We supply cleaning equipment to dealers and contract cleaners, who place it in shops, schools, stations and clinics under their own labels. Night crews there are short of people, and large hard floors are cleaned late or only in part. We need an autonomous floor cleaning robot that can sweep, vacuum, scrub and dust-mop, with a dock where it charges by itself.

It works indoors on hard, often wet floors, among shelves and sometimes people. It must find its way, slow down near obstacles, stop when it touches something and stop before a stair. Anyone must be able to halt it with one press. When it is switched off it must stay put on a ramp, yet staff must be able to free it and push it away.

One cleaner fills it, empties it and changes worn cleaning tools without hand tools. Dealers' technicians do the other repairs, so batteries and electronics must be reachable. The dock stands against a wall and takes a standard 230 V lead with an IEC C13 connector.

| Target | Value |
|---|---|
| Yearly volume | 1,500 |
| Length × width × height | at most 720 × 640 × 610 mm |
| Mass, dry, without dock | at most 80 kg |
| Lane cleaned in one pass | at least 470 mm |
| Water carried | 22 L clean, 15 L dirty |
| Travel speed | at least 0.9 m/s |
| Stair edge met at 0.9 m/s | no wheel that carries the robot goes over |
| Ramp held with power off, full of water | 8° |
| Floor waviness followed by the tools | ±5 mm |
| Suction at the source | at least 13 kPa |
| Cleaning time per charge | 4.5 h |
| Recharge | at most 4 h |

The designer's answer:

**What the ramp and the stair ask**

The worst load is a refilled robot whose dirty water nobody has emptied: 80 + 22 + 15 = 117 kg at the brief's limits. On 8° it pulls 117 × 9.81 × sin 8° = 160 N. Two 165 mm wheels must then each hold 160 × 0.0825 / 2 = 6.6 N m. I choose hub servos with 7 N m rated torque and a 9 N m power-off brake. They turn at 690°/s, which gives 0.99 m/s.

The robot comes out at 70 kg dry, so 107 kg is the real worst case, and 6.0 N m per brake. That leaves the usual factor of 1.5; a 7 N m brake would leave 1.17.

**Tools in front, wheels behind them, water on top**

The cleaning head is at the nose, the drive wheels are near mid-length, and a dust mop trails at the rear. The battery lies low, above the rear castors. Both tanks stand on a steel deck under one lid.

| Choice | Taken | Alternative | Why it loses |
|---|---|---|---|
| Wheel suspension | vertical slide on two columns | 100 mm trailing arm, pivot at axle height | 73 N of thrust on the ramp shifts tyre load by 73 × 82.5 / 100 = 60 N |
| Front support | fixed omni wheels | castors | a 50 mm wheel with 23 trail sweeps 48 mm, so behind the head its pivot is only 57 mm ahead of the axle; the omni wheels stand at 77 |
| Roller drive | one motor per roller | one motor for both | about 1.07 N m is needed, and one motor gives 1.05 |
| Tanks | side by side | stacked | the upper tank must come out before the lower one can |

**Grip without lifting the nose**

Castors and omni wheels set the body's height; the sprung wheels only give grip. Each spring is compressed 36 mm at 5 N/mm, so it pushes with 180 N, and still with 130 N when its wheel has dropped 10 mm. A spring of 10 N/mm, compressed 18 mm, would keep only 80 N there. With about 43 N of wheel and slider, a tyre bears 223 N. With the tools raised, two springs carry 360 N of the empty robot's 600 N sprung weight, which leaves load on the omni wheels while that weight's centre lies under 76 mm behind the drive axle; to be weighed. The wheels travel 10 mm each way.

**A head with two equal ends**

A nylon brush and a microfibre roller, both 62 mm in diameter and 520 long, lie 90 mm apart. I estimate the head at 7 kg. At a friction of 0.5 the rollers need 69 × 0.5 × 0.031 = 1.07 N m together. Each has its own 0.7 N m motor and a 20:30 belt, which gives 1.05 N m at 700 rpm. The second drive is the first turned half round, so both ends share their parts.

The brush throws litter into a front tray. Twelve jets wet the microfibre roller, a scraper wrings it into a gutter, and suction empties the gutter and draws dust through thirteen 6 mm ports; dry pick-up is to be tested. At its free end each roller runs on an end cap held by a push-in pin, so a cleaner changes it by hand.

**Tools that rest on the floor**

A self-locking actuator raises each tool by 25 mm. Its rod is slotted by 13 mm and stops 7 mm below the height at which the tool touches down, so the tool lies on the floor by its weight and follows it 7 mm down or 6 mm up. A 12 mm slot, stopped halfway, would leave the head only 4.5 mm downward once it has sunk 1.5 mm onto its wheels. Posts in oval bushes guide the tool and let it lean. Current limits hold the lifts to 200 N and 80 N, against the head's 69 N.

**Keeping water out of the blower**

Dirty water enters the waste tank through a standpipe and a strainer. Air leaves through a filter and a ball float to a 15 kPa bypass blower, whose motor has separate cooling air. A magnet float stops pump and blower at about 12.3 L, and the ball shuts the air off at about 13 L. The tank stands on rubber feet over foam face seals, so it lifts straight out.

**Seeing and touching**

The lidar looks out of a slot at z 208 to 247, over about 230°. Ultrasonic rangers and a depth camera look ahead outside that plane, and line lasers follow edges. Front drop sensors watch the tyres' tracks 375 mm ahead of the axle, which is 298 mm ahead of the omni wheels' axles.

The bumper moves only 4 mm. The robot therefore slows to 0.15 m/s near obstacles, where 107 kg carries 107 × 0.15² / 2 = 1.2 J. The switches stop the wheels, and the steel rail that the bumper slides on takes the rest. A foot below z 85, or a touch above the bumper or on flank or tail, presses no switch: tray, front panel, hood, flanks and tail need contact strips.

**Pieces at 1,500 a year**

| Pieces | Material | Process and what it asks |
|---|---|---|
| Body covers | PC-ABS | injection moulding; 3 mm walls, drafted bosses |
| Pan, decks, bulkhead, brackets | S235, 3 or 4 mm | laser and bend; inner radius of one thickness |
| Tanks | HDPE | rotomoulding; 5 mm walls, openings cut afterwards |
| Head housing | aluminium 6063-T6 | own extrusion; gutter and screw ports in one section |
| Side plates, yoke, mop holder, clevises | stainless 304 | laser, folded where needed |
| Posts, stub shafts | stainless 304 | turning and grinding |
| Wheel sliders | aluminium 6061-T6 | milling from flat bar |
| Roller plugs, drivers, end caps | PA6-GF30 | injection moulding; drafted ribs |
| Guide bushes | acetal | injection moulding |
| Dock shell and foot | ABS V0, S235 | injection moulding; laser and bend |

Moulding tools suit the curved skin; whether they pay at 1,500 a year has to be costed. The frame needs none.

Bought: hub servos, gear motors, actuators, blower, pump, valve, battery, drivers, computer, sensors, screen, charger and dock contacts.

**Cables and hoses**

The battery's plus lead runs through a 50 A main switch to the fuse board. The latching stop button drops the relays of wheels and tools, and leaves the computer on. One key position releases the brakes for pushing. Leads from the boards down to the pan pass through the block behind the lidar. Head and lid have slack loops. A 25 mm bore suction hose and 4 mm bore water tubes run under the tank deck. The dock's IEC C14 inlet takes the C13 lead; rubber buffers stand it off the wall.

**Building and servicing**

1. Castors, omni wheels and wheel units go onto the pan, then pump, valve and drivers.
2. Front deck, fascia, tank deck with blower and lifts, bulkhead and boards follow.
3. The battery slides in from the rear, before the back plate.
4. Hood, front panel and rear cover go on. The head is pushed up into its guides and pinned; bumper and debris tray follow, then the mop, which is pinned in the same way.
5. Side covers, tanks and lid close the body.

A cleaner fills the clean tank through its mouth under the lid, peels off the mop pad, and lifts out the waste tank: about 15 kg at 12.3 L, 18 kg once taller, a lift still to be assessed.

For service the side covers unscrew from the tank bay with the tanks out, and the battery slides out rearward once lid, side covers, rear cover and back plate are off. Front panel and hood, which cover computer and boards, unscrew there too; for the motor drivers the tank deck comes off.

**Check against the brief**

| Target | Verdict |
|---|---|
| Volume | processes chosen for 1,500; not costed |
| Size | met: 650 × 580 × 554 of 720 × 640 × 610 mm, over bumper, stop button and lid |
| Mass | met: about 70 of 80 kg, from the pieces' volumes and catalogue masses |
| Lane | met: 470 mm asked; rollers 520 mm, mop 540 mm, tray's mouth 475 mm |
| Water | clean not sure: about 22.3 L to the brim, but walls 1 mm thicker take 0.5 L, so this tank must grow by 5 mm; dirty missed: about 15 L to the brim, but work stops at about 12.3 L. The waste tank must be 45 mm taller (2.7 L at 0.065 L per mm), which makes the robot 599 mm high; hood, rear cover and lid have to be redrawn for it |
| Speed | met: 0.99 m/s for 0.9 asked, but missed at the cap of 0.8 m/s with both tanks full |
| Stair edge | missed with both tanks full: rated torque and 0.05 s of delay take 0.30 m, which leaves nothing. With only clean water (92 kg) it takes 0.26 m. With both full, the controller caps speed at 0.8 m/s, which takes 0.24 m. The tanks report only empty and full, so how it knows the load between has to be worked out. To lift that cap to 0.9 m/s for every load, the front drop sensors must look 50 mm further ahead, which gives 0.35 m; their flatter beams are to be tested on wet floors. Braking at rated torque needs tyre friction of 0.38; to be tested |
| Ramp | brakes met: 6.0 of 9 N m, a factor of 1.5. Grip to be tested: the tyres need friction of 0.33, and 0.42 with both wheels 10 mm down, where springs of 10 N/mm would need 0.59 |
| Waviness | ±5 mm met on drawn sizes: 7 mm down and 6 mm up with fresh rollers, and still 7 − 1.5 = 5.5 mm down once the head has sunk 1.5 mm onto its wheels. If errors of frame and lift exceed the 0.5 mm left, slot and stroke must grow |
| Suction | 15 kPa rated, for 13 asked; to be tested. Its 1.4 kN on the waste tank's flat side, 394 × 242 mm, calls for ribs, still to be designed |
| Cleaning time | missed at full suction: 1,280 Wh / 4.5 h = 284 W, and blower, computer and screen alone take 281 W. At 0.5 L/min the pump empties 22 L in 44 min, so the controller lets it spray in pulses, for at most 44 / 270 = 16% of the time. With 78 W for the rollers, full suction needs over 1,600 Wh, before motor losses and travel. The battery bay is full, so the 104 mm deep pack would grow to at least 104 × 1,600 / 1,280 = 130 mm, and the robot's length by 26 mm: does the buyer want that and a larger charger, or full suction on heavy dirt only? The second leaves the blower an average of 284 − 31 (computer and screen) − 78 = 175 W, less the same losses and travel; to be tested |
| Recharge | 50 Ah / 15 A = 3.3 h before tapering; to be tested |

Three trade-offs remain. Springs that push harder would grip better on wet floors, but would take load off the omni wheels. The head's side plates run 2.5 to 4 mm above the floor, so the controller raises the head at the door sills on its map. The short bumper depends on the ranging sensors having slowed the robot first. A safety-rated scanner must therefore do the slowing, and the bumper needs 15 mm of soft travel to stop from 0.15 m/s; room for both has still to be found in the nose. The model below has neither of these, nor the contact strips, nor the taller tanks and their ribs, nor front drop sensors that look further ahead, and can't be released without them and the buyer's answer on suction.

design.py (build123d, millimetres) builds the pieces and their assembly, and ends with product, the parts list, where each made piece names the folder of its shop programs. Its other words: bodies: what moves as one, the first standing still; joins: how the copies of a body hold; joints: a tree, each at 0 in the pose drawn; stops: copies that meet at the end of a range; couples: gears, screws, belts and cables; rolls: how it runs on the floor; springs: their two ends; cables: drawn only; order: each copy with the way it comes from, and how far; show: about six seconds of the product at work; along: threaded on before the wire is fixed; beside: lies by the product; bends: pressed aside as the other moves; carries: the load of its use; yearly: how many are made in a year; spec: the ratings, loads, sizes and flows of such a product; drives: what moves each axis. Part 1 of 5:

FILE: design.py
"""Four-mode floor cleaning robot and its charging dock. x: the robot's left, y: rearward, z: up."""
import math
from functools import cache

from build123d import *


SIDES = (1, -1)
UP, DOWN, LEFT, RIGHT, BACK, FRONT = (0, 0, 1), (0, 0, -1), (1, 0, 0), (-1, 0, 0), (0, 1, 0), (0, -1, 0)
ON_FLOOR = (Align.CENTER, Align.CENTER, Align.MIN)
FAR = 400  # beyond the whole robot
CLEARANCE = {3: 3.4, 4: 4.5, 5: 5.5, 6: 6.6}  # ISO 273 medium
PILOT = {2.9: 2.3, 4.2: 3.3, 4.8: 3.8}  # for thread-forming screws

# ---------------------------------------------------------------- the skin
WALL = 3  # of all covers
SEAM = 0.8
FULLNESS = 2.4  # of the nose in plan; 2 would be an ellipse
BASE_HALF_WIDTH, TUMBLEHOME, TUMBLEHOME_AT = 270, 32, 500  # the black body draws in toward the top
BASE_NOSE, NOSE_LEAN, WAIST_Z = 263, 50, 425
BROW_SLOPE, BROW_EASE = 1.4, 45  # above the waist the nose leans out again
SPLAY = 0.012  # the flanks open toward the rear, as draft
CORNER_Y, CORNER_R = 220, 105
REAR_Y = CORNER_Y + CORNER_R
RIM_Z, RIM_TILT = 505, 2  # the lid's seat at y = 0, and its rise toward the rear
LID_PLANE = Plane(origin=(0, 0, RIM_Z), x_dir=LEFT, z_dir=Vector(UP).rotate(Axis.X, RIM_TILT))
LID_SKIRT, LID_CROWN, LID_APEX_Y = 6, 40, 30
CROWN_POWER, CROWN_LENGTHWISE = 2.1, 0.75  # the crown is flatter along the lid than across it
SKYLIGHT_Y, SKYLIGHT, SKYLIGHT_GAUGE = -182, (42, 40), 2
SLOT_FLOOR, SLOT_ROOF, SLOT_BACK_Y = 208, 247, -68
TOWER_HALF, TOWER_Y = 67, -162  # the block behind the lidar
LIDAR_Y = -200
FASCIA_FOOT = 138
FACE_SEAM = [(-260, 423), (-200, 420), (-145, 417), (-100, 410), (-60, 397), (-25, 381)]  # y, z
SONAR_Z, SONAR_X, SONAR_HOLE = 348, 185, 25
CONTACT_X, CONTACT_Z, CONTACT = 72, 168, (32, 11)
CONTACT_Y, CONTACT_DEPTH, CONTACT_FRAME = -259, 16, 2.3  # the brass leads the tip of the nose by 3, in a black frame
EYE_Z, EYE_Y, EYE_WINDOW = 457, -206, (78, 15)
SCOOP_HALF, SCOOP_Z = 59, 434
LIGHT_HEIGHT, BROW_END_Y = 13, -146
GATE_LAND_Y = -236  # a small flat for the sprue under the brow light
WHITE_PROUD, WHITE_LIP, WHITE_BEVEL, WHITE_NOSE = 8.5, 3.9, 24, 5  # the white covers stand off the black and bevel down to it
WHITE_EDGE = [(-300, 150), (-262, 151), (-226, 154), (-190, 159), (-150, 169), (-122, 179), (-100, 191), (-80, 212), (-68, 250), (-52, 305),
              (-36, 353), (-18, 388), (11, 414), (48, 437), (107, 456), (169, 472), (207, 478), (240, 474), (265, 462), (285, 438), (300, 392), (307, 300)]
SKIRT_EDGE = [(308, 60), (292, 42), (244, 38), (28, 27), (12, 34), (-14, 68), (-33, 85)]
HATCH_LINE = [(211, 413), (172, 415), (120, 402), (87, 371), (75, 333), (81, 287), (118, 225), (175, 161), (225, 119), (250, 113), (262, 150), (262, 270), (252, 380)]
GRIP_Y, GRIP_Z, GRIP, GRIP_DEPTH = 160, 326, (66, 24), 16
LEDGE_Z, LEDGE_HALF, BUMPER_END_Y, BUMPER_TRAVEL = 85, 290, -103, 4
LEDGE_PLAN = [(0, -308), (62, -306), (124, -298), (182, -284), (229, -266), (264, -245), (282, -219), (288.5, -188), (290, -156), (290, -118), (290, -80)]
LEDGE_ROWS = [(80, 1.012), (85, 1), (90, 0.987), (94.5, 0.965), (98.5, 0.9), (101.5, 0.78), (105, 0.61), (110, 0.41), (116, 0.23), (123, 0.1), (131, 0.02),
              (140, 0), (149, 0), (158, 0), (167, 0), (176, 0), (185, 0), (194, 0), (203, 0)]  # z, share of the ledge's width
LEDGE_MEAN_WIDTH = 50
BLISTER_Y, BLISTER_TOP, BLISTER_R = -140, 123, 26  # room for the belt covers of the raised head
BLISTER_FOOT, BLISTER_SLOPES = (-52, 41), (53, 68)  # front and rear; the front flank follows the right belt cover, and clears it with the bumper pressed
BOSS_D, BOSS_DRAFT = 8, 0.6

# Where the covers are fixed
BULKHEAD_Y, BACK_PLATE_Y = -114, 305
HOOD_BOSSES = [(s * x, z) for s in SIDES for x, z in ((200, 436), (205, 472))]
PANEL_BOSSES = [(s * x, z) for s in SIDES for x, z in ((223, 285), (209, 385))]
EYE_BOSS_X, EYE_BOSS_Y = 53, -190
DECK_HALF = 243
SIDE_BOSSES = [(20, 274), (215, 274), (60, 360), (215, 360)]
FRONT_DECK_Z, RAIL_Z = 173, 91  # upper faces
FASCIA_BOSSES = [(s * x, y) for s in SIDES for x, y in ((75, -205), (145, -110))]
BUMPER_BOSSES = [(s * x, y) for s in SIDES for x, y in ((92, -268), (195, -253))]
SLIDE_BUSH_D, BUMPER_PLAY = 7, (1, 3)  # the inner slots guide the bumper; the outer ones let it shrink and grow
BUMPER_SKID, BUMPER_SKID_PITCH = (7, 1.6), 13  # a rib on each side of a boss reaches past the slot, and slides on the rail
BUMPER_RIB_HALF, BUMPER_RIB_Y, BUMPER_RIB_Z = 72, -268, 94
BUMPER_SPRING_X, BUMPER_SPRING_Z = 36, 104
REAR_BOSSES = [(s * 126, z) for s in SIDES for z in (110, 291, 468)]
REAR_HOLE = 5  # for M4, wide enough to let the moulding shrink and grow on the steel
HINGE_X, HINGE_WIDTH, HINGE_HOLES, HINGE_LEAF = 85, 50, 30, 3
HINGE_Y, LID_BOSS_Y, HINGE_SCREW_Z, LID_OPEN = 331, (248, 298), (465, 489), 80
SCREEN_X, SCREEN_Z, SCREEN_VIEW, SCREEN_HOLES = 0, 375, (218, 137), (250, 130)
STOP_AT, KEY_AT, SPEAKER_AT = (0, 478), (-70, 270), (70, 266)
SKY_BOSS_X, SKY_BOSS_Z = 30, 12


def facing(point, way, across=None):
    """A place whose z points that way."""
    return Location(Plane(origin=point, x_dir=across or (BACK if abs(Vector(way).normalized().X) > 0.95 else LEFT if abs(Vector(way).X) < 1e-9 else None), z_dir=way))


def holes(places, d, depth):
    """Cuts holes into the piece that is being built, along -z of each place."""
    with Locations(*places):
        Cylinder(d / 2, depth, align=(Align.CENTER, Align.CENTER, Align.MAX), mode=Mode.SUBTRACT)


def block(x, y, z):
    """A box between two x, two y and two z."""
    low = [min(v) for v in (x, y, z)]
    return Solid.make_box(*(max(v) - min(v) for v in (x, y, z)), Plane(origin=low))


def boss(place, length, bore, d=BOSS_D, pin_draft=BOSS_DRAFT):
    """A drafted screw boss whose end lies at the place; it runs along -z into the wall."""
    root, slope, narrowing = Plane(place * Rot(180, 0, 0)), math.tan(math.radians(BOSS_DRAFT)), math.tan(math.radians(pin_draft))
    mouth = bore / 2 + 6 * narrowing
    pin = Solid.make_cone(mouth, mouth - (length + 2) * narrowing, length + 2, root.offset(-1)) if pin_draft else Solid.make_cylinder(mouth, length + 2, root.offset(-1))
    return Solid.make_cone(d / 2, d / 2 + length * slope, length, root) - pin


def eased(v, start, end):
    t = min(max((v - start) / (end - start), 0), 1)
    return t * t * (3 - 2 * t)


def half_width(z):
    return BASE_HALF_WIDTH - TUMBLEHOME * (z / TUMBLEHOME_AT) ** 1.8


def nose(z, brow=True):
    over = max(z - WAIST_Z, 0) * brow
    return BASE_NOSE - NOSE_LEAN * (z / WAIST_Z) ** 2.1 + BROW_SLOPE * (math.hypot(over, BROW_EASE) - BROW_EASE)


def rim_z(y):
    return RIM_Z + y * math.tan(math.radians(RIM_TILT))


def nose_point(turn, wide, deep):
    """The point of the nose's plan that lies so many degrees round from straight ahead."""
    s, c = math.sin(math.radians(turn)), math.cos(math.radians(turn))
    r = (abs(s) ** FULLNESS + abs(c) ** FULLNESS) ** (-1 / FULLNESS)
    return Vector((wide - SPLAY * deep * r * c) * r * s, -deep * r * c)


def skin_at(x, z):
    """The point of the black nose at x and z, and its outward normal."""
    def point(x, z):
        y = -nose(z)
        for _ in range(4):
            y = -nose(z) * (1 - (abs(x) / (half_width(z) + SPLAY * y)) ** FULLNESS) ** (1 / FULLNESS)
        return Vector(x, y, z)
    return point(x, z), (point(x + 1, z) - point(x - 1, z)).cross(point(x, z + 1) - point(x, z - 1)).normalized()


def smooth(points, **options):
    return Edge.make_spline(points, parameters=list(range(len(points))), **options)


def closed(edge, *corners):
    """The curve, closed by straight lines through the corners."""
    way = [edge @ 1, *map(Vector, corners), edge @ 0]
    return Wire([edge, *(Edge.make_line(a, b) for a, b in zip(way, way[1:]))])


def drawn_in(points, distances):
    """The points of a plan, which runs anticlockwise, moved inward."""
    ways = [(points[min(k + 1, len(points) - 1)] - points[max(k - 1, 0)]).normalized() for k in range(len(points))]
    return [p + Vector(-w.Y, w.X, 0) * d for p, w, d in zip(points, ways, distances)]


def across(wire, half=FAR):
    """A side outline, drawn at x = 0, as a prism through the robot."""
    return Solid.extrude(Face(wire).moved(Pos(-half, 0, 0)), (2 * half, 0, 0))


def side_points(points):
    return [Vector(0, y, z) for y, z in points]


@cache
def black_body(wall, low, high, rows, end_y):
    """The black body from the nose to end_y, drawn in by wall."""
    sections = []
    for k in range(rows):
        z, brow = low + (high - low) * k / (rows - 1), high > WAIST_Z + 20
        wide, deep = half_width(z) - wall, nose(z, brow) - wall * math.hypot(1, nose(z + 0.5, brow) - nose(z - 0.5, brow))
        step = deep * math.pi / 18
        bow = smooth([nose_point(t, wide, deep) + (0, 0, z) for t in range(-90, 91, 10)], tangents=[(SPLAY * step, -step, 0), (SPLAY * step, step, 0)], scale=False)
        sections.append(closed(bow, *((s * (wide + SPLAY * end_y), end_y, z) for s in SIDES)))
    return Solid.make_loft(sections)


@cache
def white_edge():
    return Edge.make_spline(side_points(WHITE_EDGE))


@cache
def white_edge_marks():
    return [((p := white_edge() @ (k / 90)).Y, p.Z) for k in range(91)] + [(SKIRT_EDGE[0][0], 0)]


def white_stand(y, z):
    """How far the white covers stand off the black body."""
    marks, found = white_edge_marks(), []
    for (ay, az), (by, bz) in zip(marks, marks[1:]):
        t = min(max(((y - ay) * (by - ay) + (z - az) * (bz - az)) / ((by - ay) ** 2 + (bz - az) ** 2), 0), 1)
        found.append((math.hypot(y - ay - t * (by - ay), z - az - t * (bz - az)), (y - ay) * (bz - az) - (z - az) * (by - ay)))
    gap, side = min(found)
    share = math.copysign(gap, side) / WHITE_BEVEL
    return WHITE_LIP + (WHITE_PROUD - WHITE_LIP) * (math.tanh(2 * share) / 2 if share < 0 else min(share, 1))


def flank_x(y, z, stand):
    """Half the body's width at y and z, grown by stand."""
    wide = half_width(z) + stand + SPLAY * min(y, CORNER_Y)
    if y < 0:
        return wide * (1 - (-y / (nose(z, False) + stand + WHITE_NOSE)) ** FULLNESS) ** (1 / FULLNESS)
    return wide - CORNER_R - stand + math.sqrt((CORNER_R + stand) ** 2 - max(y - CORNER_Y, 0) ** 2)


@cache
def white_x(y, z):
    body = flank_x(y, z, white_stand(y, z))
    return body + (LEDGE_HALF - body) * (1 - eased(z, 90, 126)) * (1 - eased(y, -75, 5))  # the ledge runs out along the flank


# ---------------------------------------------------------------- covers
# Each cover is its outer body, trimmed to an outline, less the room inside; the moulds are cut from the same three.
@cache
def flank(wall):
    sections = []
    for z in range(16, 497, 10):
        points = []
        for y in (*range(-116, 225, 10), *range(233, 300, 9), 304, 310, 316):
            lean = math.hypot(1, (white_x(y, z + 2) - white_x(y, z - 2)) / 4, (white_x(y + 1, z) - white_x(y - 1, z)) / 2) if wall else 0
            points.append(Vector(white_x(y, z) - wall * lean, y, z))
        sections.append(closed(Edge.make_spline(points, parameters=[p.Y for p in points]), (120 - wall, points[-1].Y, z), (120 - wall, points[0].Y, z)))
    return Solid.make_loft(sections)


def grip_pocket(grow):
    """The carrying pocket in the flank, grown by a wall."""
    floor = white_x(GRIP_Y, GRIP_Z) - GRIP_DEPTH - grow
    with BuildPart() as pocket:
        with BuildSketch(Plane.YZ.offset(floor)):
            with Locations((GRIP_Y, GRIP_Z)):
                RectangleRounded(GRIP[0] - 2 + 2 * grow, GRIP[1] - 2 + 2 * grow, 6 + grow)
        extrude(amount=2 * GRIP_DEPTH, taper=-3)
    return pocket.part


@cache
def side_outer():
    line = Edge.make_spline(side_points(HATCH_LINE), periodic=True)
    marks = [(line @ (k / 40), line % (k / 40)) for k in range(40)]
    rings = [Wire([Edge.make_spline([p + Vector(0, t.Z, -t.Y) * s * SEAM for p, t in marks], periodic=True)]) for s in SIDES]
    groove = Solid.extrude(Face(rings[0], [rings[1]]).moved(Pos(220, 0, 0)), (80, 0, 0)) - flank(SEAM)
    return flank(0).cut(groove, grip_pocket(0))


@cache
def side_outline():
    start = BUMPER_END_Y + BUMPER_TRAVEL + 0.3
    edge = white_edge().trim(min(range(1000), key=lambda k: abs((white_edge() @ (k / 1000)).Y - start - 1.8)) / 1000, 1)
    return across(closed(edge, *side_points([*SKIRT_EDGE, (start, LEDGE_Z)])))


@cache
def side_room():
    bosses = [boss(facing((DECK_HALF, y, z), RIGHT), 30, PILOT[4.2]) for y, z in SIDE_BOSSES]
    return flank(WALL).cut(grip_pocket(WALL), *bosses)


@cache
def make_left_cover():
    with BuildPart() as cover:
        add(side_outer(), clean=False)
        add(side_outline(), clean=False, mode=Mode.INTERSECT)
        add(side_room(), clean=False, mode=Mode.SUBTRACT)
    return cover.part


def make_right_cover():
    with BuildPart() as cover:
        add(mirror(make_left_cover(), Plane.YZ, mode=Mode.PRIVATE))
    return cover.part


@cache
def ledge(wall):
    """The bumper's body: the ledge, which sweeps up into the collar round the fascia."""
    sections = []
    for k, (z, share) in enumerate(LEDGE_ROWS):
        half = []
        for n, tip in enumerate(LEDGE_PLAN):
            turn = 73 * n / (len(LEDGE_PLAN) - 1)
            stand = white_stand(nose_point(turn, half_width(z) + WHITE_PROUD, nose(z) + WHITE_PROUD + WHITE_NOSE).Y, z)
            body = nose_point(turn, half_width(z) + stand, nose(z) + stand + WHITE_NOSE)
            half.append(body + (Vector(tip) - body) * share)
        (z0, s0), (z1, s1) = LEDGE_ROWS[max(k - 1, 0)], LEDGE_ROWS[min(k + 1, len(LEDGE_ROWS) - 1)]
        lean = math.atan2((s0 - s1) * LEDGE_MEAN_WIDTH, z1 - z0)
        level = z - wall * math.sin(lean) + wall * ((k == len(LEDGE_ROWS) - 1) - (k == 0))
        plan = [Vector(-p.X, p.Y) for p in half[:0:-1]] + half
        plan = [p + (0, 0, level) for p in drawn_in(plan, [wall * math.cos(lean)] * len(plan))]
        sections.append(closed(smooth(plan), (plan[-1].X - 20, wall - 60, level), (plan[0].X + 20, wall - 60, level)))
    return Solid.make_loft(sections)


def blisters(wall):
    r, foot = BLISTER_R - wall, LEDGE_Z - 4 - wall
    front, rear = BLISTER_FOOT[0] + wall / 2, BLISTER_FOOT[1] - wall
    with BuildPart() as ridge:
        with BuildSketch(Plane.YZ):
            with Locations((BLISTER_Y + front, foot)):
                Trapezoid(rear - front, BLISTER_TOP - wall - foot, *BLISTER_SLOPES, align=(Align.MIN, Align.MIN))
        extrude(amount=FAR, both=True)
        fillet(ridge.edges().filter_by(Axis.X).group_by(Axis.Z)[-1], r - 3)
        with BuildSketch(Plane.XZ.offset(-BLISTER_Y)):
            with Locations((0, foot)):
                Trapezoid(2 * (LEDGE_HALF - 0.8 - wall), 60, 89, align=(Align.CENTER, Align.MIN))
        extrude(amount=60, both=True, mode=Mode.INTERSECT)
        ends = [e for f in ridge.faces().sort_by(Axis.X)[::len(ridge.faces()) - 1] for e in f.edges() if e.center().Z > foot + 1]
        fillet(ends, 5 - wall)
    return ridge.part


@cache
def bumper_outer():
    return ledge(0).fuse(blisters(0))


@cache
def bumper_outline():
    edge = white_edge().trim(0, min(range(1000), key=lambda k: abs((white_edge() @ (k / 1000)).Y - BUMPER_END_Y + 1)) / 1000)
    return across(closed(edge, *side_points([(BUMPER_END_Y, LEDGE_Z), (-330, LEDGE_Z)])))


@cache
def bumper_room():
    bosses = [boss(facing((x, y, RAIL_Z), DOWN), 42, PILOT[4.2], 9) for x, y in BUMPER_BOSSES]
    with BuildPart() as rib:  # takes the springs and presses the switches
        with BuildSketch(Plane.XY.offset(BUMPER_RIB_Z)):
            with Locations((0, BUMPER_RIB_Y - 0.8)):
                Rectangle(2 * BUMPER_RIB_HALF, 1.6)
        extrude(amount=45, taper=-0.6)
    with BuildPart() as skids:
        with BuildSketch(Plane.XY.offset(RAIL_Z)):
            with Locations(*BUMPER_BOSSES):
                with GridLocations(BUMPER_SKID_PITCH, 0, 2, 1):
                    Rectangle(*BUMPER_SKID)
        extrude(amount=42, taper=-BOSS_DRAFT)
    return ledge(WALL).fuse(blisters(WALL)).cut(*bosses, rib.part, *skids.solids())


def make_bumper():
    with BuildPart() as bumper:
        add(bumper_outer(), clean=False)
        add(bumper_outline(), clean=False, mode=Mode.INTERSECT)
        add(bumper_room(), clean=False, mode=Mode.SUBTRACT)
    return bumper.part


def slot_step(wall):
    """What lies under the lidar slot's floor or behind its back wall and tower."""
    back, half, tip = SLOT_BACK_Y + wall, TOWER_HALF - wall, TOWER_Y + wall
    with BuildPart() as step:
        with BuildSketch(Plane.XY.offset(SLOT_FLOOR - wall)) as plan:
            Polygon((-FAR, back), (-half, back), (-half, tip), (half, tip), (half, back), (FAR, back), (FAR, 100), (-FAR, 100), align=None)
        extrude(amount=80, taper=1)
        add(block((-FAR, FAR), (-FAR, 100), (100, SLOT_FLOOR - wall)))
    return step.part


@cache
def fascia_outer():
    return black_body(0, 130, 260, 4, 10) & slot_step(0)


@cache
def fascia_outline():
    top = SLOT_ROOF - 2.6
    outline = across(Wire.make_polygon(side_points([(-300, FASCIA_FOOT), (-52, FASCIA_FOOT), (-56, top), (-300, top)])))
    lidar = Solid.make_cylinder(26, 10, Plane(origin=(0, LIDAR_Y, SLOT_FLOOR - 6)))
    return outline.cut(lidar)


@cache
def fascia_room():
    bosses = [boss(facing((x, y, FRONT_DECK_Z), DOWN), SLOT_FLOOR - FRONT_DECK_Z - 1, PILOT[4.2]) for x, y in FASCIA_BOSSES]
    return (black_body(WALL, 126, 264, 4, 14) & slot_step(WALL)).cut(*bosses)


def contact_window(side, length=40):
    room = CONTACT_FRAME + 0.4
    return block([side * CONTACT_X + s * (CONTACT[0] / 2 + room) for s in SIDES], (-240 - length, -240), [CONTACT_Z + s * (CONTACT[1] / 2 + room) for s in SIDES])


LASER_X, LASER_Z, LASER_D = 228, 230, 12  # line lasers for edge following, in the slot's back wall


def make_fascia():
    with BuildPart() as fascia:
        add(fascia_outer(), clean=False)
        add(fascia_outline(), clean=False, mode=Mode.INTERSECT)
        add(fascia_room(), clean=False, mode=Mode.SUBTRACT)
        add([contact_window(s) for s in SIDES], mode=Mode.SUBTRACT)
        holes([facing((s * LASER_X, SLOT_BACK_Y - 1, LASER_Z), FRONT) for s in SIDES], LASER_D, 7)
    return fascia.part


def over_slot(wall):
    """What lies above the slot's roof, which falls toward the rear as draft."""
    return across(Wire.make_polygon(side_points([(-300, SLOT_ROOF + 0.5 + wall), (30, SLOT_ROOF - 2.7 + wall), (30, 460), (-300, 460)])))


@cache
def face_seam(drop):
    return Edge.make_spline(side_points([(y, z - drop) for y, z in FACE_SEAM]))


@cache
def panel_outer():
    return black_body(0, 235, 440, 5, 10) & over_slot(0)


@cache
def panel_outline():
    outline = across(closed(face_seam(SEAM), *side_points([(-25, 230), (-260, 230)])))
    half, tip = TOWER_HALF - WALL, TOWER_Y + WALL
    with BuildPart() as notch:  # the roof ends on the fascia's back wall
        with BuildSketch(Plane.XY.offset(SLOT_ROOF - 12)):
            Polygon((-half + 2, tip), (half - 2, tip), (half, SLOT_BACK_Y + 4), (246, SLOT_BACK_Y + 4), (248, 0), (-248, 0), (-246, SLOT_BACK_Y + 4), (-half, SLOT_BACK_Y + 4), align=None)
        extrude(amount=20)
    return outline.cut(notch.part)


@cache
def panel_room():
    bosses = [boss(facing((x, BULKHEAD_Y, z), BACK), 36, PILOT[4.2]) for x, z in PANEL_BOSSES]
    return (black_body(WALL, 231, 444, 5, 14) & over_slot(WALL)).cut(*bosses)


def sonar_places():
    return [facing(*skin_at(x, SONAR_Z)) for x in (-SONAR_X, 0, SONAR_X)]


@cache
def moulded_front_panel():
    with BuildPart() as panel:
        add(panel_outer(), clean=False)
        add(panel_outline(), clean=False, mode=Mode.INTERSECT)
        add(panel_room(), clean=False, mode=Mode.SUBTRACT)
    return panel.part


def make_front_panel():
    with BuildPart() as panel:
        add(moulded_front_panel())
        holes([place * Pos(0, 0, 2) for place in sonar_places()], SONAR_HOLE, 10)
    return panel.part


def eye_scoop(grow):
    """The recess of the depth camera, which opens downward."""
    with BuildPart() as scoop:
        for y, half, low, high in ((EYE_Y + grow, EYE_WINDOW[0] / 2 + 3, EYE_Z - 10, EYE_Z + 9), (EYE_Y - 9, SCOOP_HALF, SCOOP_Z - 2, EYE_Z + 9.4), (EYE_Y - 40, SCOOP_HALF + 2, SCOOP_Z - 4, EYE_Z + 10.4)):
            with BuildSketch(Plane.XZ.offset(-y)) as rim:
                top = EYE_WINDOW[0] / 2 + 2 + (EYE_Y - y) / 20
                Polygon((-half - grow, low - grow), (half + grow, low - grow), (top + grow, high + grow), (-top - grow, high + grow), align=None)
                fillet(rim.vertices(), 7 + grow)
        loft(ruled=True)
    return scoop.part


@cache
def hood_outer():
    return black_body(0, 365, 530, 12, 250).cut(eye_scoop(0))


@cache
def hood_outline():
    end, low = CORNER_Y - SEAM / 2, -LIGHT_HEIGHT - SEAM / 2
    top = [(end, rim_z(end) - SEAM), (BROW_END_Y + 1, rim_z(BROW_END_Y) - SEAM), (BROW_END_Y - 7, rim_z(BROW_END_Y - 7) + low), (-260, rim_z(-260) + low)]
    outline = across(closed(face_seam(0), *side_points([(end, FACE_SEAM[-1][1] - 5), *top])))
    with BuildPart() as window:
        with BuildSketch(Plane.XZ.offset(-EYE_Y - 5)):
            with Locations((0, EYE_Z)):
                SlotOverall(*EYE_WINDOW)
        extrude(amount=7)
    return outline.cut(window.part, block((-FAR, FAR), (-FAR, GATE_LAND_Y), (0, RIM_Z)))


@cache
def hood_room():
    bosses = [boss(facing((x, BULKHEAD_Y, z), BACK), 44, PILOT[4.2]) for x, z in HOOD_BOSSES]
    bosses += [boss(facing((s * EYE_BOSS_X, EYE_BOSS_Y, EYE_Z), BACK), 34, PILOT[2.9], 6.5) for s in SIDES]
    return black_body(WALL, 361, 534, 12, 254).cut(eye_scoop(2.5), *bosses)


def make_hood():
    with BuildPart() as hood:
        add(hood_outer(), clean=False)
        add(hood_outline(), clean=False, mode=Mode.INTERSECT)
        add(hood_room(), clean=False, mode=Mode.SUBTRACT)
    return hood.part


@cache
def tail_body(wall):
    """The black body behind the flanks."""
    sections = []
    for z in range(40 - wall, 541 + wall, 125 + wall // 2):
        x, r = half_width(z) + SPLAY * CORNER_Y - CORNER_R, CORNER_R - wall
        with BuildSketch(Plane.XY.offset(z)) as plan:
            with Locations((0, CORNER_Y - 2 - CORNER_R)):
                RectangleRounded(2 * (x + r), 2 * (CORNER_R + 2 + r), r)
        sections.append(plan.sketch.wire())
    return Solid.make_loft(sections)


TAIL_LIGHT_X = 134.5  # centre of the rear corner at the rim
VENTS = [(x, z) for x in (-80, 0, 80) for z in range(130, 191, 12)]


@cache
def rear_outline():
    start, end = CORNER_Y + SEAM / 2, REAR_Y + 10
    outline = across(Wire.make_polygon(side_points([(start, 62), (end, 60), (end, rim_z(end) - SEAM), (start, rim_z(start) - SEAM)])))
    with BuildPart() as openings:
        with BuildSketch(Plane.XZ.offset(-end)):
            with Locations((SCREEN_X, SCREEN_Z)):
                RectangleRounded(*SCREEN_VIEW, 3)
            with Locations(STOP_AT):
                Circle(16.2 / 2)  # 16 mm panel hole
            with Locations(KEY_AT):
                Circle(19.2 / 2)  # 19 mm panel hole
            with Locations(*VENTS):
                SlotOverall(64, 4)
            with Locations(SPEAKER_AT):
                with GridLocations(0, 7, 1, 4):
                    SlotOverall(24, 3)
        extrude(amount=end - REAR_Y + WALL + 1)
        with Locations(*(facing((x, end, z), FRONT) for x, z in (*REAR_BOSSES, *hinge_screw_spots()))):
            Cone(REAR_HOLE / 2 - 0.1, REAR_HOLE / 2 + 0.2, end - BACK_PLATE_Y, align=ON_FLOOR)
    lights = [LID_PLANE * block((s * TAIL_LIGHT_X, s * FAR), (200, FAR), (-LIGHT_HEIGHT - SEAM, 5)) for s in SIDES]
    hinges = [LID_PLANE * block([s * HINGE_X + k * (HINGE_WIDTH / 2 + 0.5) for k in SIDES], (300, FAR), (-HINGE_LEAF - 4, 5)) for s in SIDES]
    return outline.cut(openings.part, *lights, *hinges)


def hinge_screw_spots(rows=HINGE_SCREW_Z):
    return [(s * HINGE_X + k * HINGE_HOLES / 2, row) for s in SIDES for k in SIDES for row in rows]


def screen_screw_spots():
    return [(SCREEN_X + s * SCREEN_HOLES[0] / 2, SCREEN_Z + k * SCREEN_HOLES[1] / 2) for s in SIDES for k in SIDES]


@cache
def rear_room():
    spacers = [boss(facing((x, BACK_PLATE_Y + HEAVY, z), FRONT), 15, 1, 9, 0) for x, z in (*REAR_BOSSES, *hinge_screw_spots())]
    bosses = [boss(facing((x, REAR_Y - WALL - 8, z), FRONT), 10, PILOT[2.9], 6) for x, z in screen_screw_spots()]
    return tail_body(WALL).cut(*spacers, *bosses)


def make_rear_cover():
    with BuildPart() as cover:
        add(tail_body(0))
        add(rear_outline(), clean=False, mode=Mode.INTERSECT)
        add(rear_room(), clean=False, mode=Mode.SUBTRACT)
    return cover.part


@cache
def rim_plan():
    """The outline of the body at the lid's seat, anticlockwise from the nose."""
    half = []
    for turn in range(0, 91, 10):
        z = rim_z(nose_point(turn, half_width(RIM_Z), nose(RIM_Z)).Y)
        half.append(nose_point(turn, half_width(z), nose(z)))
    half += [Vector(half_width(rim_z(y)) + SPLAY * y, y) for y in (45, 85, 125, 160, 192, CORNER_Y)]
    centre = half[-1] - Vector(CORNER_R, 0)
    half += [centre + Vector(CORNER_R, 0).rotate(Axis.Z, turn) for turn in (18, 36, 54, 72, 90)]
    half += [Vector(centre.X * share, REAR_Y) for share in (0.8, 0.55, 0.28, 0)]
    return half + [Vector(-p.X, p.Y) for p in half[-2:0:-1]]


@cache
def dome(wall):
    """The lid, on its own seat: a crown over a short skirt."""
    base, steps = rim_plan(), [0]
    for a, b in zip(base, base[1:] + base[:1]):
        steps.append(steps[-1] + (b - a).length)

    def ring(plan, z):
        return Wire([Edge.make_spline([p + (0, 0, z) for p in plan], periodic=True, parameters=steps)])

    crown = []
    for share in (1.16 - 0.1 * k for k in range(12)):
        plan = [Vector(p.X * share, LID_APEX_Y + (p.Y - LID_APEX_Y) * share ** CROWN_LENGTHWISE) for p in base]
        crown.append(ring(plan, LID_SKIRT + LID_CROWN * (1 - share ** CROWN_POWER) - wall * (1 + share / 16)))
    skirt = [ring(drawn_in(base[-1:] + base + base[:1], [wall - 0.5 + z / 15] * (len(base) + 2))[1:-1], z) for z in (-3 - wall, 50)]
    lid = Solid.make_loft(crown) & Solid.make_loft(skirt, ruled=True)
    return lid if wall else lid.fillet(4, [e for e in lid.edges() if e.bounding_box().min.Z > 0 and e.bounding_box().max.Z < 2 * LID_SKIRT and e.length > 50])


def skylight_place():
    """On the dome's front slope, in the lid's own frame."""
    def height(y):
        return LID_SKIRT + LID_CROWN * (1 - ((LID_APEX_Y - y) / (LID_APEX_Y - rim_plan()[0].Y)) ** (CROWN_POWER / CROWN_LENGTHWISE))
    return facing((0, SKYLIGHT_Y, height(SKYLIGHT_Y)), (0, height(SKYLIGHT_Y - 0.5) - height(SKYLIGHT_Y + 0.5), 1))


def skylight_well(grow):
    with BuildPart() as well:
        with BuildSketch(Plane(skylight_place()).offset(-2.6 - grow)):
            RectangleRounded(SKYLIGHT[0] + 2 * grow, SKYLIGHT[1] + 2 * grow, 3 + grow)
        extrude(amount=8, taper=-16)
    return well.part


@cache
def lid_outer():
    return dome(0).cut(skylight_well(0))


@cache
def lid_outline():
    return block((-FAR, FAR), (-FAR, FAR), (0, 60)).cut(Solid.make_cylinder(9, 50, Plane(origin=(0, SKYLIGHT_Y, 5))))


@cache
def lid_room():
    bosses = [boss(facing((x, y, 0), DOWN), 32, PILOT[4.2]) for x, y in hinge_screw_spots(LID_BOSS_Y)]
    bosses += [boss(facing((s * SKY_BOSS_X, SKYLIGHT_Y, SKY_BOSS_Z), DOWN), 20, PILOT[2.9], 6) for s in SIDES]
    return dome(WALL).cut(skylight_well(2), *bosses)


def make_lid():
    with BuildPart() as lid:
        add(lid_outer(), clean=False)
        add(lid_outline(), clean=False, mode=Mode.INTERSECT)
        add(lid_room(), clean=False, mode=Mode.SUBTRACT)
    return lid.part


def make_skylight():
    with BuildPart() as pane:
        with BuildSketch():
            RectangleRounded(SKYLIGHT[0] - 0.4, SKYLIGHT[1] - 0.4, 3)
        extrude(amount=SKYLIGHT_GAUGE)
    return pane.part


def brow_band(inward, low, high):
    """The nose at the rim, drawn in; it narrows downward."""
    bow = rim_plan()[-8:] + rim_plan()[:9]
    sections = []
    for z in (low, high):
        points = [p + (0, 0, z) for p in drawn_in(bow, [inward - 0.25 * z] * len(bow))]
        sections.append(closed(smooth(points)))
    return Solid.make_loft(sections, ruled=True)


def brow_outline():
    top, low = 0, -LIGHT_HEIGHT
    return across(Wire.make_polygon(side_points([(-280, low), (BROW_END_Y - 8.5, low), (BROW_END_Y - 0.5, top), (-280, top)])))


def make_brow_light():
    with BuildPart() as light:
        add(brow_band(-1.5, -LIGHT_HEIGHT - 3, 3))
        add(brow_outline(), clean=False, mode=Mode.INTERSECT)
        add(brow_band(1.5, -LIGHT_HEIGHT + 2.5, 4), mode=Mode.SUBTRACT)
        add(brow_band(20, -LIGHT_HEIGHT - 4, 5), mode=Mode.SUBTRACT)  # leaves a shelf for the lamps
    return light.part


def make_tail_light():
    with BuildPart() as light:
        with BuildSketch(Plane.XZ):
            r = CORNER_R + 1
            Polygon((r - 9, 0), (r - 0.3, 0), (r, LIGHT_HEIGHT), (r - 2.5, LIGHT_HEIGHT), (r - 2.8, 2.5), (r - 9, 2.5), align=None)
        revolve(axis=Axis.Z, revolution_arc=88)
    return light.part


# ---------------------------------------------------------------- sizes of the machine under the covers
HEAVY, PLATE, SHEET = 4, 3, 2  # the three gauges of steel; bends have an inner radius of one thickness
# Frame
PAN_Z, PAN_HALF, PAN_FRONT_Y = 70, 163, -36  # underside, outside
PAN_FLOOR, DECK_Z = PAN_Z + HEAVY, 255  # upper faces of the pan's floor and of the tank deck
FRONT_DECK_Y, FRONT_DECK_HALF, DECK_TAB_X, PAN_LIP = -232, 105, 125, (100, 23)
PAN_NOSE_Y, PAN_NOSE_HALF, PAN_WINDOW, FOLD_PLAY = -53, 148, (128, 200), 0.5  # FOLD_PLAY: each side, where one folded piece spans another
HOOD_STAY = (30, 70)  # a tab on each wall of the tank deck backs the hood's wing and the rear cover where they meet
GRIP_BRACKET = (DECK_HALF, GRIP_Y, GRIP_Z + GRIP[1] / 2 + WALL + PLATE)  # lies on the roof of the carrying pocket
# Wheels
WHEEL_D, WHEEL_WIDTH, WHEEL_X, AXLE_Y, AXLE_D = 165, 45, 218, 48, 15  # 6.5 inch hub servo; WHEEL_X is its inner face
AXLE_Z = WHEEL_D / 2
SLIDER_X, SLIDER_WIDTH, SLIDER_Y, SLIDER_Z, CLAMP_Y = 186, 32, (12, 156), (66, 110), 23
COLUMN_YS, COLUMN_D, COLUMN_LENGTH, WHEEL_TRAVEL = (86, 138), 12, 125, 10  # each wheel slides straight up and down, so that its thrust does not change its load
BALL_BUSH, BALL_BUSH_Z, BRACKET_Y = (21, 57), 60, (24, 156)  # LM12LUU
COLUMN_Z = BALL_BUSH_Z - WHEEL_TRAVEL
SPRING_FLOOR, SPRING_SEAT_Z, SPRING_D, SPRING_WIRE, SPRING_FREE = 107, 165, 26, 2.8, 94  # the springs give grip, and are too weak to lift the empty robot off its omni wheels
STAY_WIDTH, STAY_CORNER = 20, 5  # arms of the wheel bracket, which end just inside the side cover and keep its skirt off the wheel
REAR_STAY_X, FRONT_STAY_X, FRONT_STAY_Y = 276, 269.5, -24  # their tips, and the front edge of the front one
CASTOR_D, CASTOR_TRAIL, CASTOR_HOLES, OMNI_HOLES = 50, 23, 48, (48, 32)
CASTOR_SPOTS = [(s * 90, 262) for s in SIDES]  # with the omni wheels they set the body's height; the sprung wheels lie between
OMNI_SPOTS = [(s * 115, -29) for s in SIDES]  # close behind the head; they have no trail, and hold the nose up under braking
# Head
HEAD_Y, ROLLER_PITCH, ROLLER_D, ROLLER_LENGTH, HEAD_LIFT = -140, 90, 62, 520, 25
ROLLER_Z, HEAD_HALF, HEAD_TOP = ROLLER_D / 2, ROLLER_LENGTH / 2 + 1, 68
CHEEK_X = HEAD_HALF + PLATE  # outer face of the side plates
BELT_PITCH, BELT_TEETH, BELT_WIDTH, MOTOR_TEETH, ROLLER_TEETH = 3, 66, 9, 20, 30  # HTD 3M
BELT_CENTRES, BELT_SETTING = 61.3, 0.4  # the motor shifts so far each way to tension the belt
MOTOR_Z = ROLLER_Z + math.sqrt(BELT_CENTRES ** 2 - (ROLLER_PITCH / 2) ** 2)
PULLEY_X, PULLEY_FLANGE, PULLEY_FACE = CHEEK_X + 2, 1.2, 10.3
CORE_D, CORE_WALL, CARRIER_LENGTH = 46, 2, 20
CARRIER_STEPS, CARRIER_BORE, CARRIER_LIP, CARRIER_HOLES = ((40, 3), (22, CARRIER_LENGTH - 3)), 13.5, 1.5, 32
BELT_COVER_X, CAP_X, CAP_GRIP_X, CAP_FOOT, CAP_TOP = 284, 275, 286, 5, 59
BELT_COVER_RADII, LOCK_PIN_HOLE, STUD_SEAT = (19.5, 21), 4.1, 4.98
CAP_STUD, CAP_DOWEL, LOCK_X = (-84, 48), (-10.5, 10.5), 269  # y from the head's middle, z
HOUSING_PORTS = [(-78, 63), (78, 63), (0, 24)]
YOKE_HOLES, YOKE_RIB = (236, 56), 7.5  # the housing is thickened under these screws
HEAD_WHEEL_D, HEAD_WHEEL_WIDTH, HEAD_WHEEL_BORE, HEAD_WHEEL_Y = 18, 7.6, 4.1, 6
HEAD_SINK = 1.5  # the head sinks so far on its rollers before its wheels meet the floor
TRAY_Y, TRAY_NOSE_Y, TRAY_HALF, TRAY_Z, TRAY_EAR_X, TRAY_DRAFT = -238, -288, 240, (10, 58), 250, 0.02
VALLEY_Z, SPRAY_Y, SPRAY_BAR, ELBOW_X, ELBOW_D, ELBOW_R, ELBOW_Z = 49.5, -71, 8, -60, 25, 40, 112
HOUSING_WALL, SCRAPER_GAUGE, ELBOW_HOLE, ELBOW_HOLE_DEPTH, ELBOW_WALL = 2.5, 3, 25.1, 33.5, 1.5
SPRAY_LENGTH, SPRAY_PLUG, SPRAY_PLUG_SIDE = 500, 14, 4.8  # the plugs leave room for their glue
ELBOW_START = HEAD_TOP - ELBOW_HOLE_DEPTH  # the suction pipe's mouth: 6 above the gutter's floor, 6.5 under its lip
DUST_PORTS, DUST_PORT_PITCH, DUST_PORT_D, DUST_PORT_DEPTH, DUST_PORT_Z = 13, 40, 6, 7, 42.5  # draw air along the floor and through the brush's chamber
LATCH_D, LATCH_NECK, EAR_WALL = 4.8, 1.3, 2.5
# Lifts and mop
POST_D, POST_LENGTH, HEAD_POST_X, GUIDE_HOLES = 12, 106, 105, 32
CLEVIS_PIN, CLEVIS_EDGE, CLEVIS_GAP, CLEVIS_HOLES = 22, 8, 22, 34  # pin above the base, and edge above the pin
FLOAT, FLOAT_DOWN, GUIDE_LENGTH = 13, 7, 50  # at work the rod runs FLOAT_DOWN further out, and the tool rests on the floor by its weight
GUIDE_PLAY, GUIDE_FLANGE, GUIDE_HOLE = (0.3, 3.6), 4, 18  # play fore and aft, and across: there it takes up the frame's errors and lets the tool lean with the floor
LEAN = {"head": 1, "mop": 0.8}  # degrees each way
MOP_Y, MOP, MOP_PAD, MOP_LIFT = 205, (540, 92), 8, 25
MOP_POST_X, MOP_POST_Z, MOP_GUIDE_Z, MOP_ACTUATOR_Y, MOP_NOTCH = 235, 33, 98, 177, (145, 209)
MOP_TOP, YOKE_TOP = MOP_PAD + HEAVY, HEAD_TOP + HEAVY
# Water and air
TANK_Z, TANK_Y, TANK_WALL, TANK_PARTING = (259, 501), (-106, 288), 5, 380
CLEAN_X, WASTE_X = (-39, 229), (-229, -43)
MOUTH_D, FILL_AT, DIRT_AT, BLOWER_AT, OUTLET_AT = 114, (110, 15), (-105, 20), (-97, 136), (125, 130)
PIPE_D, PIPE_WALL, PIPE_TOP, PORT_HOLES = 32, 2, 498, 58
DIRT_PIPE, AIR_PIPE, MOUTH_OFFSET = Pos(*DIRT_AT, PIPE_TOP) * Rot(0, 0, 225), Pos(*BLOWER_AT, PIPE_TOP) * Rot(0, 0, 135), 31  # each pipe stands at the edge of a mouth, to let a hand past
FULL_Z, FULL_SENSOR_AT, POUR_AT, POUR_D = 445, (-75, -79), (-165, 243), 40  # the pour hole lies at the far end from the pipes, which stay dry as the tank is tipped
BLOWER_Z, BLOWER_HOLES, HORN_Y, HORN_Z, HORN_LENGTH = (133, 231), 96, -38, 207, 74
CAN_AT, CAN_R, CAN_HIGH, CAN_SKIRT, CAN_WALL, CAN_HOLES = (52, BLOWER_AT[1] + HORN_Y), 42, 76, 12, 2.5, 96
CLAMP_X, CLAMP_Z, CLAMP_SETTING = 36, 514, 2
TANK_GUIDE = (12, 25)  # posts at the tanks' corners, 1.5 clear of them
TANK_GUIDES = [*((s * 215, y) for s in SIDES for y in (-92, 274)), *(((CLEAN_X[0] + WASTE_X[1]) / 2, y) for y in (-101, 283))]
HANDLE, HANDLE_AT, HANDLE_HOLES, HANDLE_FOOT, HANDLE_WASHER = (150, 22, 12), (sum(WASTE_X) / 2, 79), 124, 6, (22, 2)
SOCKET_HOLES, SOCKET_FLANGE = 36, 3
# Electrics
BATTERY, BATTERY_Y, MAT, BATTERY_PLAY = (308, 104, 158), 246, 4, 0.3
BATTERY_FRONT, BATTERY_STOP_Z = BATTERY_Y - BATTERY[1] / 2, 165
FLOOR_UNITS = {"Wheel driver": ((-78, 108), (150, 97, 31)), "Brush driver": ((0, -2), (100, 58, 22)), "Pump": ((105, 18), (96, 44, 48)), "Water valve": ((85, 172), (46, 28, 44))}
# Each drop sensor looks 45 degrees down along its -y. The front ones watch the tyres' tracks 375 ahead of the axle, the rear ones the floor under the tail.
DROP_SENSOR, DROP_HOLES, DROP_HOLE_Y = (18, 12, 6.5), 12, 3.5
FRONT_DROPS = [Pos(s * 160, -265, RAIL_Z) * Rot(0, 0, s * 50) for s in SIDES]
REAR_DROPS = [Pos(s * 197, MOP_Y + 25, MOP_GUIDE_Z) * Rot(0, 0, 180) for s in SIDES]
COMPUTER_AT, COMPUTER = (-95, 345), (130, 110, 36)
BOARDS = {"Power board": ((85, 318), (150, 100)), "Controller board": ((85, 432), (150, 100))}
BOARD_STAND, BOARD_THICKNESS, BOARD_EDGE = 7, 1.6, 5
POWER_PLUGS = {"Battery plus": (13, 26), "Battery minus": (10, 47), "Wheel driver": (120, 9), "Brush driver": (96.5, 39.7), "Blower": (96.5, 49.7), "Stop button": (140, 17.75),
               "Relays": (140, 35.75), "Controller": (142, 61.94), "Key switch": (48, 72), "Brake release": (49.25, 88), "Computer": (133.5, 84), "Screen": (142.5, 83.5)}  # from the board's upper left corner
SENSOR_PLUGS = [*((13 + 11.8 * k, 92) for k in range(10)), *((60 + 12 * k, 77) for k in range(4))]  # on the controller, at pin 1; the last is for the relays
SWITCH_X, SWITCH_Y = 52, -257
WAY_X, WAY_Z, WAY_D, WHEEL_WAY, WHEEL_WAY_D = 190, 408, 22, (2, 140), 14  # holes for cables
DRIP_HALF, DRIP_Y, DRIP_Z, BULKHEAD_TOP = 170, -158, 489, 504  # the tray over the boards: its front, and the upper face of its floor
MAIN_SWITCH = Pos(-12, (BULKHEAD_Y + DRIP_Y) / 2, DRIP_Z)
REED, REED_D, REED_HOLES = facing((FULL_SENSOR_AT[0], BULKHEAD_Y, FULL_Z), FRONT), 12, 26
CONTACTS = [facing((s * CONTACT_X, CONTACT_Y + CONTACT_DEPTH, CONTACT_Z), FRONT) for s in SIDES]
CONTACT_PLATE, CONTACT_STAND, CONTACT_BOSSES, CARRIER_FOOT = 2.5, FRONT_DECK_Y - PLATE - CONTACT_Y - CONTACT_DEPTH, [(s * 8.5, -13) for s in SIDES], -19
CONTACT_SCREWS, LUG_SLOT = 20, 8  # two screws hold a contact in its carrier; its lug lies on the bare brass, in a slot between them
# Dock
DOCK = Pos(494, 360, 0) * Rot(0, 0, 9)
DOCK_HALF, DOCK_TOP, DOCK_BACK, DOCK_BAND_Y, DOCK_FOLD_Y = 153, 326, 42, -44, 25
DOCK_SLOPE_Z, DOCK_BAND_Z, DOCK_FOOT = 112, (160, 196), (330, 82)
DOCK_PAD, DOCK_PAD_X, DOCK_PAD_Z, DOCK_PAD_PROUD = (84, 22), 58, 175, 6  # the contacts meet the pads just before the bumper meets the dock; its switches stop the robot short of the bezels
DOCK_PAD_CASE, DOCK_BEZEL = 1.5, (92, 28, 1)
WALL_BUFFERS, WALL_GAP, KEYHOLES = [(s * 125, z) for s in SIDES for z in (135, 295)], 7, [(s * 105, 255) for s in SIDES]  # the wall takes the robot's push
DOCK_BOSSES = [(s * x, z) for s in SIDES for x, z in ((125, 40), (25, 298))]
CHARGER, CHARGER_Z = (200, 90, 32), 62

HEAD_ENDS = [Pos(0, HEAD_Y, 0), Pos(0, HEAD_Y, 0) * Rot(0, 0, 180)]  # the right end is the left one turned half round
BELT_TURN = math.degrees(math.atan2(ROLLER_Z - MOTOR_Z, ROLLER_PITCH / 2))
LID = Location(LID_PLANE)


def at_ends(*places):
    return [end * place for end in HEAD_ENDS for place in places]


def ring_of(centre, diameter, count, start=0):
    """Places on a pitch circle about the z of a place."""
    return [centre * Rot(0, 0, start + 360 * k / count) * Pos(diameter / 2, 0, 0) for k in range(count)]


def pair(centre, pitch):
    return [centre * Pos(s * pitch / 2, 0, 0) for s in SIDES]


def corners(centre, long, wide):
    return [centre * Pos(s * long / 2, k * wide / 2, 0) for s in SIDES for k in SIDES]


def motor_face(x):
    return facing((x, 0, MOTOR_Z), LEFT)


def drive_end(x):
    return facing((x, ROLLER_PITCH / 2, ROLLER_Z), LEFT)


def idle_end(x):
    return facing((x, -ROLLER_PITCH / 2, ROLLER_Z), LEFT)


def board_place(name):
    (x, z), _ = BOARDS[name]
    return facing((x, BULKHEAD_Y - BOARD_STAND, z), FRONT)


def board_holes(name):
    return corners(board_place(name), *(v - 2 * BOARD_EDGE for v in BOARDS[name][1]))


def floor_unit_holes(name, z=PAN_Z):
    (x, y), (long, wide, _) = FLOOR_UNITS[name]
    return corners(facing((x, y, z), DOWN), long - 18, wide - 12)[::3]


FLIP = Rot(180, 0, 0)
UNDER_DECK = DECK_Z - HEAVY
CLEVISES = {"head": facing((0, HEAD_Y, YOKE_TOP), UP), "mop": facing((0, MOP_ACTUATOR_Y, MOP_TOP), UP),
            "head top": facing((0, HEAD_Y, UNDER_DECK), DOWN), "mop top": facing((0, MOP_ACTUATOR_Y, UNDER_DECK), DOWN)}
HEAD_GUIDES = [facing((s * HEAD_POST_X, HEAD_Y, FRONT_DECK_Z - PLATE), DOWN, BACK) for s in SIDES]
MOP_GUIDES = [facing((s * MOP_POST_X, MOP_Y, MOP_GUIDE_Z), UP, BACK) for s in SIDES]
PORTS = [Pos(*xy, UNDER_DECK) for xy in (DIRT_AT, BLOWER_AT)]
EYE = facing((0, EYE_BOSS_Y, EYE_Z), FRONT)
SKY_EYE = LID * Pos(0, SKYLIGHT_Y, SKY_BOSS_Z)
DOCK_REAR = DOCK * facing((0, DOCK_BACK + SHEET, 0), BACK, RIGHT)  # y is height
EARTH = DOCK_REAR * Pos(100, 128, 0)
HANDLE_PLACE, TANK_SOCKET, CAN = Pos(*HANDLE_AT, TANK_Z[1]), facing((*OUTLET_AT, UNDER_DECK), DOWN), Pos(*CAN_AT, PAN_FLOOR)
LATCHES = [facing((s * TRAY_EAR_X, TRAY_Y - EAR_WALL, ROLLER_Z), FRONT) for s in SIDES]

# Each group of screws: the screw, and where each head bears. Machine screws without a lock nut carry a patch of thread locker.
FIXINGS = {
    "castors": ("Screw M6x16", [p for xy in CASTOR_SPOTS for p in corners(Pos(*xy, PAN_FLOOR), CASTOR_HOLES, CASTOR_HOLES)]),
    "omni wheels": ("Screw M6x16", [p for xy in OMNI_SPOTS for p in corners(Pos(*xy, PAN_FLOOR), *OMNI_HOLES)]),

    "columns": ("Screw M6x12", [facing((s * SLIDER_X, y, COLUMN_Z - HEAVY), DOWN) for s in SIDES for y in COLUMN_YS]),
    "axle clamps": ("Cap screw M6x40", [Pos(s * SLIDER_X, CLAMP_Y, SLIDER_Z[1]) for s in SIDES]),
    "wheel brackets": ("Screw M5x8", [facing((s * (PAN_HALF - HEAVY), sum(BRACKET_Y) / 2 + k * 50, z), (-s, 0, 0)) for s in SIDES for k in (-1, 0, 1) for z in (95, 148)]),
    "bump stops": ("Screw M6x12", [Pos(s * SLIDER_X, AXLE_Y, SPRING_SEAT_Z + HEAVY) for s in SIDES]),
    "mop brackets": ("Screw M4x8", [p for s in SIDES for p in pair(facing((s * (PAN_HALF + HEAVY), MOP_Y, MOP_GUIDE_Z + 18), (s, 0, 0)), 32)]),
    "mop guides": ("Screw M4x16", [p for guide in MOP_GUIDES for p in pair(guide * Pos(0, 0, GUIDE_FLANGE), GUIDE_HOLES)]),
    "floor units": ("Screw M4x10", [p for name in FLOOR_UNITS for p in floor_unit_holes(name)]),
    "front drops": ("Screw M3x8", [p for sensor in FRONT_DROPS for p in pair(sensor * Pos(0, DROP_HOLE_Y, -PLATE) * FLIP, DROP_HOLES)]),
    "rear drops": ("Screw M3x8", [p for sensor in REAR_DROPS for p in pair(sensor * Pos(0, DROP_HOLE_Y, -HEAVY) * FLIP, DROP_HOLES)]),
    "strap": ("Screw M4x8", [p for s in SIDES for p in pair(facing((s * PAN_HALF, BATTERY_Y, 218), (s, 0, 0)), 22)]),
    "front deck": ("Screw M6x16", [p for s in SIDES for p in pair(facing((s * (PAN_HALF + FOLD_PLAY + PLATE), -77, 148), (s, 0, 0)), 46)]),
    "head guides": ("Screw M4x16", [p for guide in HEAD_GUIDES for p in pair(guide * Pos(0, 0, GUIDE_FLANGE), GUIDE_HOLES)]),
    "lidar": ("Screw M3x8", ring_of(facing((0, LIDAR_Y, FRONT_DECK_Z - PLATE), DOWN), 40, 3, 90)),
    "switches": ("Screw M3x10", [p for s in SIDES for p in pair(Pos(s * SWITCH_X, SWITCH_Y, RAIL_Z + 7), 12)]),
    "spring studs": ("Screw M3x20", [facing((s * BUMPER_SPRING_X, FRONT_DECK_Y, BUMPER_SPRING_Z), BACK) for s in SIDES]),
    "fascia": ("Tapping screw 4.2x13", [facing((x, y, FRONT_DECK_Z - PLATE), DOWN) for x, y in FASCIA_BOSSES]),
    "bumper": ("Tapping screw 4.2x13", [facing((x, y, RAIL_Z - PLATE - 1.7), DOWN) for x, y in BUMPER_BOSSES]),
    "deck": ("Screw M5x16", [Pos(s * (PAN_HALF + 17), y, DECK_Z) for s in SIDES for y in (-22, 110, 262)]),
    "top clevises": ("Screw M4x6", [p for name in ("head top", "mop top") for p in pair(CLEVISES[name] * Pos(0, 0, SHEET), CLEVIS_HOLES)]),
    "ports": ("Tapping screw 2.9x13", [p for port in PORTS for p in ring_of(port * Pos(0, 0, HEAVY), PORT_HOLES, 3)]),
    "blower": ("Screw M4x8", ring_of(Pos(*BLOWER_AT, DECK_Z), BLOWER_HOLES, 3, 60)),
    "silencer": ("Screw M4x6", ring_of(CAN * Pos(0, 0, CAN_WALL), CAN_HOLES, 3, 90)),
    "tank socket": ("Screw M4x8", pair(TANK_SOCKET * Pos(0, 0, SOCKET_FLANGE), SOCKET_HOLES)),
    "grip brackets": ("Screw M4x8", [p for s in SIDES for p in pair(facing((s * (DECK_HALF - HEAVY), GRIP_Y, GRIP_BRACKET[2] + 17), (-s, 0, 0)), 28)]),
    "drip tray": ("Screw M3x5", [facing((x, BULKHEAD_Y + PLATE, DRIP_Z + 8.5), BACK) for x in (-140, -45, 140)]),
    "reed switch": ("Screw M3x6", pair(REED * Pos(0, 0, 3), REED_HOLES)),
    "bulkhead": ("Screw M4x8", [Pos(s * x, BULKHEAD_Y - 13, DECK_Z + PLATE) for s in SIDES for x in (80, 125, 170)]),
    "computer": ("Screw M4x10", corners(facing((COMPUTER_AT[0], BULKHEAD_Y + PLATE, COMPUTER_AT[1]), BACK), 100, 75)),
    "boards": ("Screw M3x6", [p * Pos(0, 0, BOARD_THICKNESS) for name in BOARDS for p in board_holes(name)]),
    "back plate": ("Screw M4x8", [facing((s * x, BACK_PLATE_Y + HEAVY, z), BACK) for s in SIDES for x, z in ((35, PAN_Z - 15), (DECK_TAB_X - 15, DECK_Z + 17), (DECK_TAB_X + 15, DECK_Z + 17))]),
    "battery stops": ("Screw M4x8", [facing((s * PAN_HALF, BATTERY_FRONT - 22, BATTERY_STOP_Z + k * 8), (s, 0, 0)) for s in SIDES for k in SIDES]),
    "tank guides": ("Screw M4x30", [Pos(*xy, DECK_Z + TANK_GUIDE[1]) for xy in TANK_GUIDES]),
    "handle": ("Screw M6x25", pair(HANDLE_PLACE * Pos(0, 0, HANDLE_FOOT), HANDLE_HOLES)),
    "earth": ("Screw M4x12", [EARTH]),
    "front panel": ("Tapping screw 4.2x13", [facing((x, BULKHEAD_Y + PLATE, z), BACK) for x, z in PANEL_BOSSES]),
    "hood": ("Tapping screw 4.2x13", [facing((x, BULKHEAD_Y + PLATE, z), BACK) for x, z in HOOD_BOSSES]),
    "depth camera": ("Tapping screw 2.9x9.5", pair(EYE * Pos(0, 0, -2) * FLIP, 2 * EYE_BOSS_X)),
    "contacts": ("Screw M3x8", [p for contact in CONTACTS for p in pair(contact * Pos(0, 0, -CONTACT_PLATE) * FLIP, CONTACT_SCREWS)]),
    "lugs": ("Screw M3x6", [p * Pos(0, 0, -1) * FLIP for p in CONTACTS]),
    "contact carriers": ("Tapping screw 4.2x13", [p * Pos(*xy, -CONTACT_STAND - PLATE) * FLIP for p in CONTACTS for xy in CONTACT_BOSSES]),
    "screen": ("Tapping screw 2.9x9.5", [facing((x, REAR_Y - WALL - 10, z), FRONT) for x, z in screen_screw_spots()]),
    "rear cover": ("Screw M4x20", [facing((x, REAR_Y, z), BACK) for x, z in REAR_BOSSES]),
    "left cover": ("Tapping screw 4.2x13", [facing((DECK_HALF - HEAVY, y, z), RIGHT) for y, z in SIDE_BOSSES]),
    "right cover": ("Tapping screw 4.2x13", [facing((HEAVY - DECK_HALF, y, z), LEFT) for y, z in SIDE_BOSSES]),
    "tank clamps": ("Screw M3x6", [p for y, way in ((BULKHEAD_Y + PLATE + SHEET, BACK), (BACK_PLATE_Y - SHEET, FRONT)) for p in pair(facing((CLAMP_X, y, CLAMP_Z), way), 16)]),
    "lid leaves": ("Tapping screw 4.2x13", [LID * facing((x, y, -HINGE_LEAF), DOWN) for x, y in hinge_screw_spots(LID_BOSS_Y)]),
    "hinges": ("Screw M4x25", [facing((x, REAR_Y + HINGE_LEAF, z), BACK) for x, z in hinge_screw_spots()]),
    "sky camera": ("Tapping screw 2.9x9.5", pair(SKY_EYE * Pos(0, 0, -2) * FLIP, 2 * SKY_BOSS_X)),
    "side plates": ("Screw M4x10", at_ends(*(facing((CHEEK_X, y, z), LEFT) for y, z in HOUSING_PORTS))),
    "carriers": ("Screw M3x6", at_ends(*ring_of(drive_end(HEAD_HALF - 3) * FLIP, CARRIER_HOLES, 3))),
    "motors": ("Screw M3x8", at_ends(*ring_of(motor_face(CHEEK_X), 28, 4, 45))),
    "belt covers": ("Screw M3x5", at_ends(facing((CHEEK_X + 2, ROLLER_PITCH / 4, (MOTOR_Z + ROLLER_Z) / 2), LEFT))),
    "scraper": ("Screw M3x6", [Pos(x, HEAD_Y + 6, VALLEY_Z) for x in (-220, -125, 0, 125, 220)]),
    "spray bar": ("Screw M3x8", [Pos(s * (SPRAY_LENGTH - SPRAY_PLUG) / 2, SPRAY_Y, HEAD_TOP) for s in SIDES]),
    "yoke": ("Screw M4x10", corners(Pos(0, HEAD_Y, YOKE_TOP), *YOKE_HOLES)),
    "head posts": ("Screw M6x12", [facing((s * HEAD_POST_X, HEAD_Y, HEAD_TOP), DOWN) for s in SIDES]),
    "head clevis": ("Screw M4x6", pair(CLEVISES["head"] * Pos(0, 0, SHEET), CLEVIS_HOLES)),
